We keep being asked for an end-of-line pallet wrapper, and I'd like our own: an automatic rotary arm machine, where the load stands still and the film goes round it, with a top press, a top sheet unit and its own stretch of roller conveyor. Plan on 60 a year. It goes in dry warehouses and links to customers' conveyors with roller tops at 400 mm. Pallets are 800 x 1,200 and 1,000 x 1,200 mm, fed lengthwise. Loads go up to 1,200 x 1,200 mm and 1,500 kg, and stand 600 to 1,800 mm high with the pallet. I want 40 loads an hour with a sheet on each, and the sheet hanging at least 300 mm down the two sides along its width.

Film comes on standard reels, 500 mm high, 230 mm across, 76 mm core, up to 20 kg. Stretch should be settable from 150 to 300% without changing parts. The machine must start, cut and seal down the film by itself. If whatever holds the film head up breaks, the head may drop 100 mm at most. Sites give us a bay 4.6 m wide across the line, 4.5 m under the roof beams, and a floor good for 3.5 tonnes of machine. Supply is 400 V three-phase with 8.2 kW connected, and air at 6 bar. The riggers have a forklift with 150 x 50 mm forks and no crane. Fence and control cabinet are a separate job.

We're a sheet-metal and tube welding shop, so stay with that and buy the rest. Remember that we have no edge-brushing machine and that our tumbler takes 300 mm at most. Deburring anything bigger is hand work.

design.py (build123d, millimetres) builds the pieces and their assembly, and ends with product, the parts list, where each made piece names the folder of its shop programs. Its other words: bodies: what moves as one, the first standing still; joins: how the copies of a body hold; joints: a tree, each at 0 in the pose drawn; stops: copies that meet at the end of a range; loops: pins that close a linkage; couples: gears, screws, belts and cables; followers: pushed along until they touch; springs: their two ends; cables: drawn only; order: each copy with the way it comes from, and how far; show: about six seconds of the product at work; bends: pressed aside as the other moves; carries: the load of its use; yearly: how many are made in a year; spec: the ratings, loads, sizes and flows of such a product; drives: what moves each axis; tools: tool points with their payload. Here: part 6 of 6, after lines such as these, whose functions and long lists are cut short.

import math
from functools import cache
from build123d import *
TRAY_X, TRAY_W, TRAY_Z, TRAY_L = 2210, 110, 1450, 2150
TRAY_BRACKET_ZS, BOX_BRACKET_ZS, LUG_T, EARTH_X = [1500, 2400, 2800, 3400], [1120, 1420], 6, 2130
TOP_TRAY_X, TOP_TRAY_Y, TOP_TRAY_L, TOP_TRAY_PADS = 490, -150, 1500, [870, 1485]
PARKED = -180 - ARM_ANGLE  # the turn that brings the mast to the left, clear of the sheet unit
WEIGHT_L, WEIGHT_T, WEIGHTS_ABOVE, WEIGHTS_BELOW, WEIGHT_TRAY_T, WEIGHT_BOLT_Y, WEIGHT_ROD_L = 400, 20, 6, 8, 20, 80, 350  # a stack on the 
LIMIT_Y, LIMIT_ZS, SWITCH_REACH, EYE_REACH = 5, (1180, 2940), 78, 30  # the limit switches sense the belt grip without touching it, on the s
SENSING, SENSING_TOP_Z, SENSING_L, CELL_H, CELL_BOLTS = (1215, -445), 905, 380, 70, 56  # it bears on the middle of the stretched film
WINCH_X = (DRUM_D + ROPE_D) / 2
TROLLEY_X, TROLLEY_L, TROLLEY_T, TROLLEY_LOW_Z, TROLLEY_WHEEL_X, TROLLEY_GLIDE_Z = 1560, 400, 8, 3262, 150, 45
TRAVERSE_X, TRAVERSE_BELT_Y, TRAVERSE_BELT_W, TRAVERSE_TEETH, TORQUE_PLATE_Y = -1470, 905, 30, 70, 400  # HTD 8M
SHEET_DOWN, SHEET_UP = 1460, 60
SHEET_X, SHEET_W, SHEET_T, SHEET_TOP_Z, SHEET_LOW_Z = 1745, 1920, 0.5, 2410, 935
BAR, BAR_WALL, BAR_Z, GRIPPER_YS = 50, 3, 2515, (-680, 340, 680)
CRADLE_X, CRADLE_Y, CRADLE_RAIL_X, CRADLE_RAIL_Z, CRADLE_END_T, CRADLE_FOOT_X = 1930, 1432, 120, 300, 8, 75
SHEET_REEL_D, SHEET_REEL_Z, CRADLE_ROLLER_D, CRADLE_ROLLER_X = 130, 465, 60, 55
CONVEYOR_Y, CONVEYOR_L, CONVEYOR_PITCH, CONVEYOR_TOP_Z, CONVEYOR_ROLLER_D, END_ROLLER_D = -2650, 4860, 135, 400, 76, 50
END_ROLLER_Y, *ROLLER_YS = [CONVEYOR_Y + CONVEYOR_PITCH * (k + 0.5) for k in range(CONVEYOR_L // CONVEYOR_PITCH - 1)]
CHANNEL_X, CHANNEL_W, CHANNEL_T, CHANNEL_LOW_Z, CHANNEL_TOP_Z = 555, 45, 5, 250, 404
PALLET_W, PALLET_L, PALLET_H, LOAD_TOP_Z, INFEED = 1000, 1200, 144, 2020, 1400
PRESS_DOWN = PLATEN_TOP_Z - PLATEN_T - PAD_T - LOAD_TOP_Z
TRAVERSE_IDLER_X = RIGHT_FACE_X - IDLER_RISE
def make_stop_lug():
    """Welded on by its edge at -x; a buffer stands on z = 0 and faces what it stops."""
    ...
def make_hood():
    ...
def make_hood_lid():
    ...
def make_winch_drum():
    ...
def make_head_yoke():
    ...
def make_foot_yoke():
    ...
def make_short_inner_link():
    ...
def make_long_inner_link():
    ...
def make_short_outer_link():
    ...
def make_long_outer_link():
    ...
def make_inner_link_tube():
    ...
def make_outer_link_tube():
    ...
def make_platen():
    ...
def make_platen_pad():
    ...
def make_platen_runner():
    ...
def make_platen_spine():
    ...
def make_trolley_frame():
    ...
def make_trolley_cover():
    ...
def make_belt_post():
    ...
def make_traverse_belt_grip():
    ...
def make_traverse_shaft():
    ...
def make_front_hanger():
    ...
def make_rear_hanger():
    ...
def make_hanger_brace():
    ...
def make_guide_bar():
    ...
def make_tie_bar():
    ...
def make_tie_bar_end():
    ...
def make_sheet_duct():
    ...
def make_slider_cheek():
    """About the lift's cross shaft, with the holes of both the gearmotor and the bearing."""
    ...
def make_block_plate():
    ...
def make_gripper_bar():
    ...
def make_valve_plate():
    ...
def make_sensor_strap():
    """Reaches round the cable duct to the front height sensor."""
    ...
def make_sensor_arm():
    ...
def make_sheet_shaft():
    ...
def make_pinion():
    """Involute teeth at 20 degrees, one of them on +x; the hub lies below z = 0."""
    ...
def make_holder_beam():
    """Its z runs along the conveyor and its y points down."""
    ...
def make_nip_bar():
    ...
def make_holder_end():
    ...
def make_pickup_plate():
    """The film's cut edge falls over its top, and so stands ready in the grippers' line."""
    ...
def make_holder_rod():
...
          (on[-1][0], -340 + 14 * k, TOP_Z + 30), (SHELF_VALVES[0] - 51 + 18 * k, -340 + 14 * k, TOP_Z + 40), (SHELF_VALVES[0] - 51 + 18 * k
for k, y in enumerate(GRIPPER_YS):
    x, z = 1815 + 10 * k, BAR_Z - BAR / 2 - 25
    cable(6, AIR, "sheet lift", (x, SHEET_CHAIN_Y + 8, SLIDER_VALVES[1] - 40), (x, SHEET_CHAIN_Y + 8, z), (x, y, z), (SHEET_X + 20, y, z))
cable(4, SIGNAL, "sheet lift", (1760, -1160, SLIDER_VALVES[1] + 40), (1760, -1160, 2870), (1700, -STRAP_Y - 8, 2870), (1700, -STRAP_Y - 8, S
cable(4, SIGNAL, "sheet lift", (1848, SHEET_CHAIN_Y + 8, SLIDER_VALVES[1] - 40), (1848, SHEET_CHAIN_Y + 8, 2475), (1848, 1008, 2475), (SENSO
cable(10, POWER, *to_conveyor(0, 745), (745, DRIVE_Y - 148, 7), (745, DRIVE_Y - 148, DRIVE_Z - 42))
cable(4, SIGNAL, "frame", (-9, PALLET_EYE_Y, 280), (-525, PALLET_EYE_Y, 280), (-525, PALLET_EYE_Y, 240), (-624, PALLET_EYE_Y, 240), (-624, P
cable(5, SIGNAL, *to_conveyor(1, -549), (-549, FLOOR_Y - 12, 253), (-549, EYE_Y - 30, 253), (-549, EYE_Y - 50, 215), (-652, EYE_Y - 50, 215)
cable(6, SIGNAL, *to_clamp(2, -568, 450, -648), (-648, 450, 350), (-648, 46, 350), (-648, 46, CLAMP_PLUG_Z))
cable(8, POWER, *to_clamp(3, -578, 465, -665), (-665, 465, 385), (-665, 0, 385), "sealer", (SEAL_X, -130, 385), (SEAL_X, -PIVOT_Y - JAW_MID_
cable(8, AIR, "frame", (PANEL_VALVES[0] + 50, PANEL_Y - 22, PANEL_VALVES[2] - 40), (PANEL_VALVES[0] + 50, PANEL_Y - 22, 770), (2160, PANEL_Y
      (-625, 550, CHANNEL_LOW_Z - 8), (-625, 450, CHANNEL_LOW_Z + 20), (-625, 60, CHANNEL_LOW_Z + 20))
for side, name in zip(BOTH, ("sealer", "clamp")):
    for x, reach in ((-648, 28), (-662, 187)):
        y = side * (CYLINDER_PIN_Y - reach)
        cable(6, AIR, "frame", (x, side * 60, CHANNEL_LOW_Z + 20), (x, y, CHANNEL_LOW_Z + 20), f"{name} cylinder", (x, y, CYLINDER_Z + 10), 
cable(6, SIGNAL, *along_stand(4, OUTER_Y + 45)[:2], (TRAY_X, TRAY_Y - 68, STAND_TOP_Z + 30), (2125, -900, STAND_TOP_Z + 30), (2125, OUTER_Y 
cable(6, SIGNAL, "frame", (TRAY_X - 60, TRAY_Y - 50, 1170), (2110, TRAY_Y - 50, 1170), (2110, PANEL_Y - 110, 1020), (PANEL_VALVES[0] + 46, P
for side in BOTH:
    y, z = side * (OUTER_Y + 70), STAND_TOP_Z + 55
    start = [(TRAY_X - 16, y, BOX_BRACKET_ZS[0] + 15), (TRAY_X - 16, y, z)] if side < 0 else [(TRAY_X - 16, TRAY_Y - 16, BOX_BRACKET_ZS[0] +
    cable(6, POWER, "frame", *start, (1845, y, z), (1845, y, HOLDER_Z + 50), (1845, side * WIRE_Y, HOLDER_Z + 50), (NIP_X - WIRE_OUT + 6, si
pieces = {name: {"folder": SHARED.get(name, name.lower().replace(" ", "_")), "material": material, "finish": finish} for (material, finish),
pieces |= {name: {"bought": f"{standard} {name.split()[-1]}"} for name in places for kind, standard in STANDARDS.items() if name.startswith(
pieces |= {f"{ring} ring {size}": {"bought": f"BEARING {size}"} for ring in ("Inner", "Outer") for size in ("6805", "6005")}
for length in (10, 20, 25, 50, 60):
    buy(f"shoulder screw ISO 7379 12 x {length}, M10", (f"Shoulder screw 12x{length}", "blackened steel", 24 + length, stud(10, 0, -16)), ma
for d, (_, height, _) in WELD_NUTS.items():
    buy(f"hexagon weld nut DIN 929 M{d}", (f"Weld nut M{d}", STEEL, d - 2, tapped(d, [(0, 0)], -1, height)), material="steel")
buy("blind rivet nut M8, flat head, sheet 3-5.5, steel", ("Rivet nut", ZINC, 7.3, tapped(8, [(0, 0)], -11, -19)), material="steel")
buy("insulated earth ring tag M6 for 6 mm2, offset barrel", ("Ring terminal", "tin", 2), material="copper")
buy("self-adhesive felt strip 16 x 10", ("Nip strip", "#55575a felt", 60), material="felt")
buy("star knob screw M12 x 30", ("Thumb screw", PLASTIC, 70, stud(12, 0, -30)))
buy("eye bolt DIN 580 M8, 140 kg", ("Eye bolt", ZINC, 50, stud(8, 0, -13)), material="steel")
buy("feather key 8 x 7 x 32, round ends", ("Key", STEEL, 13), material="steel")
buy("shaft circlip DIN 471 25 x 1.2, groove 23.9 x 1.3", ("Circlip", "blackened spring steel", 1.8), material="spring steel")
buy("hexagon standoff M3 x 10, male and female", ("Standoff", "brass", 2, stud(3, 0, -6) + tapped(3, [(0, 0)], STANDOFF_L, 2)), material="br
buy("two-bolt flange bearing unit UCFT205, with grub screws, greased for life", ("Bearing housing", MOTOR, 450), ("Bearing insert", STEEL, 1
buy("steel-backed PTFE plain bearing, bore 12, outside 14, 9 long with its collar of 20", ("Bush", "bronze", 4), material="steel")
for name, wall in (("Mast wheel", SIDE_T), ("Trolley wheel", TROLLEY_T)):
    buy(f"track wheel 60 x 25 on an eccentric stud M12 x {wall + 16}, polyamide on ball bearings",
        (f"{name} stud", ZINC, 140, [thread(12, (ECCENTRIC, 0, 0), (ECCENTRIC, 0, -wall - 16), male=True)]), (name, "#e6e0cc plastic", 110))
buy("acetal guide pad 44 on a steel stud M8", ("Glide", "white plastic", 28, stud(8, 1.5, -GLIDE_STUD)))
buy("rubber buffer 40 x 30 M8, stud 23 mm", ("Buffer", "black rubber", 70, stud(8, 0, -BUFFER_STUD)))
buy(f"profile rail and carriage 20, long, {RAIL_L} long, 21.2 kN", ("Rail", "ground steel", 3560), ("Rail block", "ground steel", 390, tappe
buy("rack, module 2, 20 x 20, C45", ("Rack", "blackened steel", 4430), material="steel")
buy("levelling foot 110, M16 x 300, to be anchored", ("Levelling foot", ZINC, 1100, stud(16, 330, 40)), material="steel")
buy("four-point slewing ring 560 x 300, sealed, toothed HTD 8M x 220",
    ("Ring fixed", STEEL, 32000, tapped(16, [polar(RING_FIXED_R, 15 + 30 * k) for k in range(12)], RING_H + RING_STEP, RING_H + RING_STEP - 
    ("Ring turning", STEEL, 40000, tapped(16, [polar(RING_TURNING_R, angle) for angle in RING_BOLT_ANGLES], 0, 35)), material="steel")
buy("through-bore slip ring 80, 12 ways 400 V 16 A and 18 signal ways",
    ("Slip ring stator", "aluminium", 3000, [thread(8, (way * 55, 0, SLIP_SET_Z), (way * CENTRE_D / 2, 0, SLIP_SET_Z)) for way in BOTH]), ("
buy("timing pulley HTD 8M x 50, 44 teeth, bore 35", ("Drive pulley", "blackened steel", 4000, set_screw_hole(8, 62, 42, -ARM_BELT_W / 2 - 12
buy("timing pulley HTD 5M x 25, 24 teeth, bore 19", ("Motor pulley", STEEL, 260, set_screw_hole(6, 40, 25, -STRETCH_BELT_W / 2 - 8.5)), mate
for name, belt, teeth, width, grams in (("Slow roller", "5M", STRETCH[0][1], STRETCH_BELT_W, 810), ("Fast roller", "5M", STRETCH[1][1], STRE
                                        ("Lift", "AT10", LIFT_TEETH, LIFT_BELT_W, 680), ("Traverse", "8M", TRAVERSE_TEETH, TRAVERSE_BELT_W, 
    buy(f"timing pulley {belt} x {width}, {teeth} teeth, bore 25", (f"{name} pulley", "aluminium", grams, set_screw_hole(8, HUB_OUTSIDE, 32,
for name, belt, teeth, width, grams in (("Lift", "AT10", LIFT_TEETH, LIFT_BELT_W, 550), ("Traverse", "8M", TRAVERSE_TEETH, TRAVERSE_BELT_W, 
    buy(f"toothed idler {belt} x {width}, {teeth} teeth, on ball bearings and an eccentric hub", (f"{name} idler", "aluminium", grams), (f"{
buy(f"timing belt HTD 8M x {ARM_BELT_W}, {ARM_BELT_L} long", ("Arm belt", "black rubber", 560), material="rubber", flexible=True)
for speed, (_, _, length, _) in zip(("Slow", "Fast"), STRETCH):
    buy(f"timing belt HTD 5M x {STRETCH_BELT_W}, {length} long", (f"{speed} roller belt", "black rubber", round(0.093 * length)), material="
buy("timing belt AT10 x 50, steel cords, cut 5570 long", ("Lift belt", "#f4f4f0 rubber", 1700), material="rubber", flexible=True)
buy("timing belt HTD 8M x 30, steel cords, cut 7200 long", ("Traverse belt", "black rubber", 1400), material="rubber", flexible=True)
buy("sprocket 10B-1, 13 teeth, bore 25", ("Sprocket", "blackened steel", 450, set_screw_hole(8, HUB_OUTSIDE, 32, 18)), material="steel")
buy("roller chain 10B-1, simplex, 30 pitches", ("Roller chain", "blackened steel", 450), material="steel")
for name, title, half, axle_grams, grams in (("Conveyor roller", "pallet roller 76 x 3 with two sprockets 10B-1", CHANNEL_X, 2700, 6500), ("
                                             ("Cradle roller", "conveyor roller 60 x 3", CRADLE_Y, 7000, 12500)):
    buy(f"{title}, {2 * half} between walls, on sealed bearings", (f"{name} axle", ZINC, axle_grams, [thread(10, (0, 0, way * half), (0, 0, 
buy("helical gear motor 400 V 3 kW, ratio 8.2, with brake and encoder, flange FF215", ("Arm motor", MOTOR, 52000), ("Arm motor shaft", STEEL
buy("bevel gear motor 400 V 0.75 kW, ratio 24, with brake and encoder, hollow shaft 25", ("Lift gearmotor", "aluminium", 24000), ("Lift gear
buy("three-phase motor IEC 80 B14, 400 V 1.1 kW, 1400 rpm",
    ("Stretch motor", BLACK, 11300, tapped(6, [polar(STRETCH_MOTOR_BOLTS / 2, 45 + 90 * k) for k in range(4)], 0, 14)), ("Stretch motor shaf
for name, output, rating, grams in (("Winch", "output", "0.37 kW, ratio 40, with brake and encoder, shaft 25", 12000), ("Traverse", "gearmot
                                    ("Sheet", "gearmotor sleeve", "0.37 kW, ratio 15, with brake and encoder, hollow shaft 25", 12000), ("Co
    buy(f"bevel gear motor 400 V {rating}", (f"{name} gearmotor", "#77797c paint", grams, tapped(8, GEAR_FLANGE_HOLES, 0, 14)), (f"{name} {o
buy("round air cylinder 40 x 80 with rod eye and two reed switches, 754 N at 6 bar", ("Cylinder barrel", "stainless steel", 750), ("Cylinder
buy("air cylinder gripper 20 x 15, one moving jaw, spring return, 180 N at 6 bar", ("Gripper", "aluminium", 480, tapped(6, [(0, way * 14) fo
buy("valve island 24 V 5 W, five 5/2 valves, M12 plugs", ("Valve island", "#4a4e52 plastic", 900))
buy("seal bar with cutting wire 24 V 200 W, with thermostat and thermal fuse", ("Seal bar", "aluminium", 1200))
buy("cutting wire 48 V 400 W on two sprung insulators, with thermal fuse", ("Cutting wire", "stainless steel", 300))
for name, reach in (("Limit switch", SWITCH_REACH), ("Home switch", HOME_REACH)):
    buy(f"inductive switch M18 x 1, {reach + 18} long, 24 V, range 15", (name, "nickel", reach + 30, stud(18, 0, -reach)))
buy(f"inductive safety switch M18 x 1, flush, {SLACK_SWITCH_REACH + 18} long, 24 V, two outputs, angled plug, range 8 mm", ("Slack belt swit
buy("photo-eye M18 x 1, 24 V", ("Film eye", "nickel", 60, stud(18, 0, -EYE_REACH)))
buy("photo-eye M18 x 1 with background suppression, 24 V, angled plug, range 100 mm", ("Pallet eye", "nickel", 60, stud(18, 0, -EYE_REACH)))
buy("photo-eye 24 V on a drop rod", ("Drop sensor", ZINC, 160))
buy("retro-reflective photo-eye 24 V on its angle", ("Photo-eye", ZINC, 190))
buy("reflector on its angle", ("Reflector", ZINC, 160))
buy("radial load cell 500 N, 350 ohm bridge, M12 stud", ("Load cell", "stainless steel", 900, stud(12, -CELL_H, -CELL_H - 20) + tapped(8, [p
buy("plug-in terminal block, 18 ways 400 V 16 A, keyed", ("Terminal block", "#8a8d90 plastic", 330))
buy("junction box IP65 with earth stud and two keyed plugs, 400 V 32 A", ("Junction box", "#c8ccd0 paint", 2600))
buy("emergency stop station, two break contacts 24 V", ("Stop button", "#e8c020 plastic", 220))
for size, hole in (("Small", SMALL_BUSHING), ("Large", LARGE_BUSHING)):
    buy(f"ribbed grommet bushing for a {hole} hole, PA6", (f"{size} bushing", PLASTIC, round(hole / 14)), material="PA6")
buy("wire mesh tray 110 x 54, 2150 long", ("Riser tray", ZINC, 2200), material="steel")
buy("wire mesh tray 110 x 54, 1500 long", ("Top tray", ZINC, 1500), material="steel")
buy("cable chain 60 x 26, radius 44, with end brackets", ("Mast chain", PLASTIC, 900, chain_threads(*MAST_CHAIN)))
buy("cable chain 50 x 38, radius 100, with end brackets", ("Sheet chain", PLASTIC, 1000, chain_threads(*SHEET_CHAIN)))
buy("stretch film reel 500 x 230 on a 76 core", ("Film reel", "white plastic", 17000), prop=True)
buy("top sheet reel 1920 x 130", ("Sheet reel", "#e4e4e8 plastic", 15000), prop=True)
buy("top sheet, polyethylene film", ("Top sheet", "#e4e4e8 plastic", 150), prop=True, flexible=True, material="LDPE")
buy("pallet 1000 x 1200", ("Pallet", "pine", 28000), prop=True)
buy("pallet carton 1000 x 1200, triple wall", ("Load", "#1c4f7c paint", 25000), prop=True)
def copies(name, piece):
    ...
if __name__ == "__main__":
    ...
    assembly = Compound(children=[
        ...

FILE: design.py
        *[place * piece for place, piece in copies("Mast chain", make_mast_chain())],  # Mast chain
        *[place * piece for place, piece in copies("Hood", make_hood())],  # Hood
        *[place * piece for place, piece in copies("Hood lid", make_hood_lid())],  # Hood lid
        *[place * piece for place, piece in copies("Lift gearmotor", make_lift_gearmotor())],  # Lift gearmotor
        *[place * piece for place, piece in copies("Lift gearmotor sleeve", make_gearmotor_sleeve(LIFT_GEAR_AXIS_Z, LIFT_GEAR_LOCK_Z))],  # Lift gearmotor sleeve
        *[place * piece for place, piece in copies("Winch gearmotor", make_gearmotor())],  # Winch gearmotor
        *[place * piece for place, piece in copies("Winch output", make_winch_output())],  # Winch output
        *[place * piece for place, piece in copies("Winch drum", make_winch_drum())],  # Winch drum
        *[place * piece for place, piece in copies("Head yoke", make_head_yoke())],  # Head yoke
        *[place * piece for place, piece in copies("Bush", make_bush())],  # Bush
        *[place * piece for place, piece in copies("Platen", make_platen())],  # Platen
        *[place * piece for place, piece in copies("Platen spine", make_platen_spine())],  # Platen spine
        *[place * piece for place, piece in copies("Platen runner", make_platen_runner())],  # Platen runner
        *[place * piece for place, piece in copies("Foot yoke", make_foot_yoke())],  # Foot yoke
        *[place * piece for place, piece in copies("Eye bolt", make_eye_bolt())],  # Eye bolt
        *[place * piece for place, piece in copies("Platen pad", make_platen_pad())],  # Platen pad
        *[place * piece for place, piece in copies("Inner link tube", make_inner_link_tube())],  # Inner link tube
        *[place * piece for place, piece in copies("Short inner link", make_short_inner_link())],  # Short inner link
        *[place * piece for place, piece in copies("Outer link tube", make_outer_link_tube())],  # Outer link tube
        *[place * piece for place, piece in copies("Short outer link", make_short_outer_link())],  # Short outer link
        *[place * piece for place, piece in copies("Long inner link", make_long_inner_link())],  # Long inner link
        *[place * piece for place, piece in copies("Long outer link", make_long_outer_link())],  # Long outer link
        *[place * piece for place, piece in copies("Traverse shaft", make_traverse_shaft())],  # Traverse shaft
        *[place * piece for place, piece in copies("Traverse gearmotor", make_gearmotor())],  # Traverse gearmotor
        *[place * piece for place, piece in copies("Traverse gearmotor sleeve", make_gearmotor_sleeve())],  # Traverse gearmotor sleeve
        *[place * piece for place, piece in copies("Traverse pulley", make_pulley("8M", TRAVERSE_TEETH, TRAVERSE_BELT_W, windows=True))],  # Traverse pulley
        *[place * piece for place, piece in copies("Traverse idler hub", make_idler_hub(TRAVERSE_BELT_W))],  # Traverse idler hub
        *[place * piece for place, piece in copies("Traverse idler", make_idler_pulley("8M", TRAVERSE_TEETH, TRAVERSE_BELT_W))],  # Traverse idler
        *[place * piece for place, piece in copies("Trolley frame", make_trolley_frame())],  # Trolley frame
        *[place * piece for place, piece in copies("Belt post", make_belt_post())],  # Belt post
        *[place * piece for place, piece in copies("Front hanger", make_front_hanger())],  # Front hanger
        *[place * piece for place, piece in copies("Hanger brace", make_hanger_brace())],  # Hanger brace
        *[place * piece for place, piece in copies("Trolley wheel stud", make_wheel_stud(TROLLEY_T))],  # Trolley wheel stud
        *[place * piece for place, piece in copies("Trolley wheel", make_wheel())],  # Trolley wheel
        *[place * piece for place, piece in copies("Trolley cover", make_trolley_cover())],  # Trolley cover
        *[place * piece for place, piece in copies("Traverse belt grip", make_traverse_belt_grip())],  # Traverse belt grip
        *[place * piece for place, piece in copies("Traverse belt", make_belt("8M", TRAVERSE_TEETH, TRAVERSE_TEETH, TRAVERSE_IDLER_X - TRAVERSE_X, TRAVERSE_BELT_W))],  # Traverse belt
        *[place * piece for place, piece in copies("Rear hanger", make_rear_hanger())],  # Rear hanger
        *[place * piece for place, piece in copies("Tie bar", make_tie_bar())],  # Tie bar
        *[place * piece for place, piece in copies("Tie bar end", make_tie_bar_end())],  # Tie bar end
        *[place * piece for place, piece in copies("Guide bar", make_guide_bar())],  # Guide bar
        *[place * piece for place, piece in copies("Guide stop lug", make_stop_lug())],  # Guide stop lug
        *[place * piece for place, piece in copies("Rail", make_rail())],  # Rail
        *[place * piece for place, piece in copies("Rail block", make_rail_block())],  # Rail block
        *[place * piece for place, piece in copies("Rack", make_rack())],  # Rack
        *[place * piece for place, piece in copies("Gripper bar", make_gripper_bar())],  # Gripper bar
        *[place * piece for place, piece in copies("Slider cheek", make_slider_cheek())],  # Slider cheek
        *[place * piece for place, piece in copies("Block plate", make_block_plate())],  # Block plate
        *[place * piece for place, piece in copies("Sensor arm", make_sensor_arm())],  # Sensor arm
        *[place * piece for place, piece in copies("Valve plate", make_valve_plate())],  # Valve plate
        *[place * piece for place, piece in copies("Sensor strap", make_sensor_strap())],  # Sensor strap
        *[place * piece for place, piece in copies("Gripper", make_gripper())],  # Gripper
        *[place * piece for place, piece in copies("Gripper finger", make_gripper_finger())],  # Gripper finger
        *[place * piece for place, piece in copies("Sheet gearmotor", make_gearmotor())],  # Sheet gearmotor
        *[place * piece for place, piece in copies("Sheet gearmotor sleeve", make_gearmotor_sleeve())],  # Sheet gearmotor sleeve
        *[place * piece for place, piece in copies("Sheet shaft", make_sheet_shaft())],  # Sheet shaft
        *[place * piece for place, piece in copies("Pinion", make_pinion())],  # Pinion
        *[place * piece for place, piece in copies("Drop sensor", make_drop_sensor())],  # Drop sensor
        *[place * piece for place, piece in copies("Valve island", make_valve_island())],  # Valve island
        *[place * piece for place, piece in copies("Sheet duct", make_sheet_duct())],  # Sheet duct
        *[place * piece for place, piece in copies("Sheet chain", make_sheet_chain())],  # Sheet chain
        *[place * piece for place, piece in copies("Rivet nut", make_rivet_nut())],  # Rivet nut
        *[place * piece for place, piece in copies("Rod block", make_rod_block())],  # Rod block
        *[place * piece for place, piece in copies("Holder beam", make_holder_beam())],  # Holder beam
        *[place * piece for place, piece in copies("Nip bar", make_nip_bar())],  # Nip bar
        *[place * piece for place, piece in copies("Holder end", make_holder_end())],  # Holder end
        *[place * piece for place, piece in copies("Nip strip", make_nip_strip())],  # Nip strip
        *[place * piece for place, piece in copies("Pickup plate", make_pickup_plate())],  # Pickup plate
        *[place * piece for place, piece in copies("Cutting wire", make_cutting_wire())],  # Cutting wire
        *[place * piece for place, piece in copies("Holder rod", make_holder_rod())],  # Holder rod
        *[place * piece for place, piece in copies("Cradle rail", make_cradle_rail())],  # Cradle rail
        *[place * piece for place, piece in copies("Cradle end", make_cradle_end())],  # Cradle end
        *[place * piece for place, piece in copies("Reel stop", make_reel_stop())],  # Reel stop
        *[place * piece for place, piece in copies("Cradle foot plate", make_cradle_foot_plate())],  # Cradle foot plate
        *[place * piece for place, piece in copies("Levelling foot", make_levelling_foot())],  # Levelling foot
        *[place * piece for place, piece in copies("Cradle roller axle", make_roller_axle(CRADLE_Y))],  # Cradle roller axle
        *[place * piece for place, piece in copies("Cradle roller", make_roller_shell(CRADLE_ROLLER_D, 6 - CRADLE_Y, CRADLE_Y - 6))],  # Cradle roller
        *[place * piece for place, piece in copies("Sheet reel", make_sheet_reel())],  # Sheet reel
        *[place * piece for place, piece in copies("Right channel", make_right_channel())],  # Right channel
        *[place * piece for place, piece in copies("Cross tie", make_cross_tie())],  # Cross tie
        *[place * piece for place, piece in copies("Cross tie end", make_cross_tie_end())],  # Cross tie end
        *[place * piece for place, piece in copies("Eye strap", make_eye_strap())],  # Eye strap
        *[place * piece for place, piece in copies("Pallet eye", make_sensor(EYE_REACH, EYE_REACH))],  # Pallet eye
        *[place * piece for place, piece in copies("Conveyor shaft", make_conveyor_shaft())],  # Conveyor shaft
        *[place * piece for place, piece in copies("Sprocket", make_sprocket())],  # Sprocket
        *[place * piece for place, piece in copies("Left channel", make_left_channel())],  # Left channel
        *[place * piece for place, piece in copies("Foot bracket", make_foot_bracket())],  # Foot bracket
        *[place * piece for place, piece in copies("Foot nut", make_foot_nut())],  # Foot nut
        *[place * piece for place, piece in copies("Conveyor gearmotor", make_gearmotor())],  # Conveyor gearmotor
        *[place * piece for place, piece in copies("Conveyor gearmotor sleeve", make_gearmotor_sleeve())],  # Conveyor gearmotor sleeve
        *[place * piece for place, piece in copies("End roller axle", make_roller_axle(CHANNEL_X))],  # End roller axle
        *[place * piece for place, piece in copies("End roller", make_roller_shell(END_ROLLER_D, 6 - CHANNEL_X, CHANNEL_X - 6))],  # End roller
        *[place * piece for place, piece in copies("Conveyor roller axle", make_roller_axle(CHANNEL_X))],  # Conveyor roller axle
        *[place * piece for place, piece in copies("Conveyor roller", make_conveyor_roller())],  # Conveyor roller
        *[place * piece for place, piece in copies("Roller chain", make_conveyor_chain())],  # Roller chain
        *[place * piece for place, piece in copies("Clamp tray", make_clamp_tray())],  # Clamp tray
        *[place * piece for place, piece in copies("Jaw arm", make_jaw_arm())],  # Jaw arm
        *[place * piece for place, piece in copies("Seal bar", make_seal_bar())],  # Seal bar
        *[place * piece for place, piece in copies("Cylinder barrel", make_cylinder_barrel())],  # Cylinder barrel
        *[place * piece for place, piece in copies("Cylinder rod", make_cylinder_rod())],  # Cylinder rod
        *[place * piece for place, piece in copies("Clamp jaw", make_clamp_jaw())],  # Clamp jaw
        *[place * piece for place, piece in copies("Jaw strip", make_jaw_strip())],  # Jaw strip
        *[place * piece for place, piece in copies("Chain guard", make_chain_guard())],  # Chain guard
        *[place * piece for place, piece in copies("Photo-eye", make_conveyor_eye())],  # Photo-eye
        *[place * piece for place, piece in copies("Reflector", make_conveyor_eye())],  # Reflector
        *[place * piece for place, piece in copies("Riser tray", make_wire_tray(TRAY_L, [z - TRAY_Z for z in TRAY_BRACKET_ZS]))],  # Riser tray
        *[place * piece for place, piece in copies("Junction box", make_junction_box())],  # Junction box
        *[place * piece for place, piece in copies("Top tray", make_wire_tray(TOP_TRAY_L, TOP_TRAY_PADS))],  # Top tray
        *[place * piece for place, piece in copies("Stop button", make_stop_button())],  # Stop button
        *[place * piece for place, piece in copies("Top sheet", make_top_sheet())],  # Top sheet
        *[place * piece for place, piece in copies("Pallet", make_pallet())],  # Pallet
        *[place * piece for place, piece in copies("Load", make_load())],  # Load
        *[place * piece for place, piece in copies("Bolt M8x25", make_bolt(8, 25))],  # Bolt M8x25
        *[place * piece for place, piece in copies("Bolt M8x50", make_bolt(8, 50))],  # Bolt M8x50
        *[place * piece for place, piece in copies("Bolt M10x25", make_bolt(10, 25))],  # Bolt M10x25
        *[place * piece for place, piece in copies("Bolt M10x30", make_bolt(10, 30))],  # Bolt M10x30
        *[place * piece for place, piece in copies("Bolt M10x35", make_bolt(10, 35))],  # Bolt M10x35
        *[place * piece for place, piece in copies("Bolt M12x30", make_bolt(12, 30))],  # Bolt M12x30
        *[place * piece for place, piece in copies("Bolt M12x40", make_bolt(12, 40))],  # Bolt M12x40
        *[place * piece for place, piece in copies("Bolt M16x40", make_bolt(16, 40))],  # Bolt M16x40
        *[place * piece for place, piece in copies("Bolt M16x50", make_bolt(16, 50))],  # Bolt M16x50
        *[place * piece for place, piece in copies("Rod M16x350", make_threaded_rod(16, WEIGHT_ROD_L))],  # Rod M16x350
        *[place * piece for place, piece in copies("Button screw M5x8", make_button_screw(5, 8))],  # Button screw M5x8
        *[place * piece for place, piece in copies("Button screw M5x12", make_button_screw(5, 12))],  # Button screw M5x12
        *[place * piece for place, piece in copies("Button screw M6x12", make_button_screw(6, 12))],  # Button screw M6x12
        *[place * piece for place, piece in copies("Button screw M6x16", make_button_screw(6, 16))],  # Button screw M6x16
        *[place * piece for place, piece in copies("Cap screw M3x6", make_cap_screw(3, 6))],  # Cap screw M3x6
        *[place * piece for place, piece in copies("Cap screw M4x10", make_cap_screw(4, 10))],  # Cap screw M4x10
        *[place * piece for place, piece in copies("Cap screw M5x10", make_cap_screw(5, 10))],  # Cap screw M5x10
        *[place * piece for place, piece in copies("Cap screw M5x12", make_cap_screw(5, 12))],  # Cap screw M5x12
        *[place * piece for place, piece in copies("Cap screw M5x16", make_cap_screw(5, 16))],  # Cap screw M5x16
        *[place * piece for place, piece in copies("Cap screw M5x25", make_cap_screw(5, 25))],  # Cap screw M5x25
        *[place * piece for place, piece in copies("Cap screw M6x10", make_cap_screw(6, 10))],  # Cap screw M6x10
        *[place * piece for place, piece in copies("Cap screw M6x12", make_cap_screw(6, 12))],  # Cap screw M6x12
        *[place * piece for place, piece in copies("Cap screw M6x16", make_cap_screw(6, 16))],  # Cap screw M6x16
        *[place * piece for place, piece in copies("Cap screw M6x20", make_cap_screw(6, 20))],  # Cap screw M6x20
        *[place * piece for place, piece in copies("Cap screw M8x16", make_cap_screw(8, 16))],  # Cap screw M8x16
        *[place * piece for place, piece in copies("Cap screw M8x20", make_cap_screw(8, 20))],  # Cap screw M8x20
        *[place * piece for place, piece in copies("Cap screw M8x25", make_cap_screw(8, 25))],  # Cap screw M8x25
        *[place * piece for place, piece in copies("Cap screw M8x110", make_cap_screw(8, 110))],  # Cap screw M8x110
        *[place * piece for place, piece in copies("Cap screw M10x25", make_cap_screw(10, 25))],  # Cap screw M10x25
        *[place * piece for place, piece in copies("Cap screw M10x35", make_cap_screw(10, 35))],  # Cap screw M10x35
        *[place * piece for place, piece in copies("Cap screw M12x25", make_cap_screw(12, 25))],  # Cap screw M12x25
        *[place * piece for place, piece in copies("Cap screw M12x30", make_cap_screw(12, 30))],  # Cap screw M12x30
        *[place * piece for place, piece in copies("Lock nut M6", make_lock_nut(6))],  # Lock nut M6
        *[place * piece for place, piece in copies("Lock nut M8", make_lock_nut(8))],  # Lock nut M8
        *[place * piece for place, piece in copies("Lock nut M10", make_lock_nut(10))],  # Lock nut M10
        *[place * piece for place, piece in copies("Lock nut M12", make_lock_nut(12))],  # Lock nut M12
        *[place * piece for place, piece in copies("Lock nut M16", make_lock_nut(16))],  # Lock nut M16
        *[place * piece for place, piece in copies("Nut M8", make_nut(8))],  # Nut M8
        *[place * piece for place, piece in copies("Nut M16", make_nut(16))],  # Nut M16
        *[place * piece for place, piece in copies("Set screw M6x6", make_set_screw(6, 6))],  # Set screw M6x6
        *[place * piece for place, piece in copies("Set screw M6x8", make_set_screw(6, 8))],  # Set screw M6x8
        *[place * piece for place, piece in copies("Set screw M8x10", make_set_screw(8, 10))],  # Set screw M8x10
        *[place * piece for place, piece in copies("Set screw M8x16", make_set_screw(8, 16))],  # Set screw M8x16
        *[place * piece for place, piece in copies("Shoulder screw 12x10", make_shoulder_screw(10))],  # Shoulder screw 12x10
        *[place * piece for place, piece in copies("Shoulder screw 12x20", make_shoulder_screw(20))],  # Shoulder screw 12x20
        *[place * piece for place, piece in copies("Shoulder screw 12x25", make_shoulder_screw(25))],  # Shoulder screw 12x25
        *[place * piece for place, piece in copies("Shoulder screw 12x50", make_shoulder_screw(50))],  # Shoulder screw 12x50
        *[place * piece for place, piece in copies("Shoulder screw 12x60", make_shoulder_screw(60))],  # Shoulder screw 12x60
        *[place * piece for place, piece in copies("Thin nut M10", make_thin_nut(10))],  # Thin nut M10
        *[place * piece for place, piece in copies("Washer M12", make_washer(12))],  # Washer M12
        *[place * piece for place, piece in copies("Weld nut M8", make_weld_nut(8))],  # Weld nut M8
        *[place * piece for place, piece in copies("Weld nut M10", make_weld_nut(10))],  # Weld nut M10
    ])

product = {
    "name": "Automatic rotary arm pallet wrapper",
    "yearly": 60,
    "pieces": pieces,
    "bodies": bodies,
    "joins": joins,
    "joints": joints,
    "stops": stops,
    "loops": loops,
    "couples": couples,
    "drives": drives,
    "springs": springs,
    "followers": [{"joint": "pawl", "between": ["Belt feeler-1", "Lift belt-1"], "toward": 1}],
    "bends": [["Top sheet-1", finger] for _, finger in grippers],
    "tools": [
        {"on": "Sensing roller-1", "at": carriage.point(*SENSING, SENSING_TOP_Z - SENSING_L / 2), "payload_kg": 20},  # a full reel, taken where the film leaves
        {"on": "Gripper bar-1", "at": [SHEET_X, 0, SHEET_TOP_Z], "payload_kg": 2},
    ],
    "carries": [{"on": [f"Conveyor roller-{k}" for k, y in enumerate(reversed(ROLLER_YS), 1) if abs(y) < PALLET_L / 2], "newtons": 15000}],
    "cables": cables,
    "order": machine.steps,
    "show": [
        {"move": {"conveyor": math.degrees(INFEED / (CONVEYOR_ROLLER_D / 2)), "pallet": INFEED}, "seconds": 0.2},
        {"move": {"conveyor": 0, "pallet": 0}, "seconds": 0.8},
        {"move": {"winch": -math.degrees(PRESS_DOWN / WINCH_X), "clamp": 90, "sealer": 90}, "seconds": 0.7},
        {"move": {"arm": 360, "carriage": 1050, "slow roller": -1440, "fast roller": 4320, "reel": 630, "clamp": 0, "sealer": 0}, "seconds": 1.5, "steady": True},
        {"move": {"arm": 720 + PARKED, "carriage": 0, "slow roller": -2640, "fast roller": 7920, "reel": 1150}, "seconds": 1.3, "steady": True},
        {"move": {"winch": 0, "clamp": 90, "sealer": 90, "sheet lift": SHEET_UP}, "seconds": 0.6},
        {"move": {"traverse": -1500, "sheet": 76}, "seconds": 0.7, "steady": True},
        {"move": {"traverse": -2400, "sheet": 88, "sheet lift": -280}, "seconds": 0.6},
        {"move": {f"finger {k}": GRIPPER_STROKE for k in range(1, len(GRIPPER_YS) + 1)}, "seconds": 0.2},
    ],
    "spec": {"grams": 2600000, "volts": 400, "watts": 8200},
}
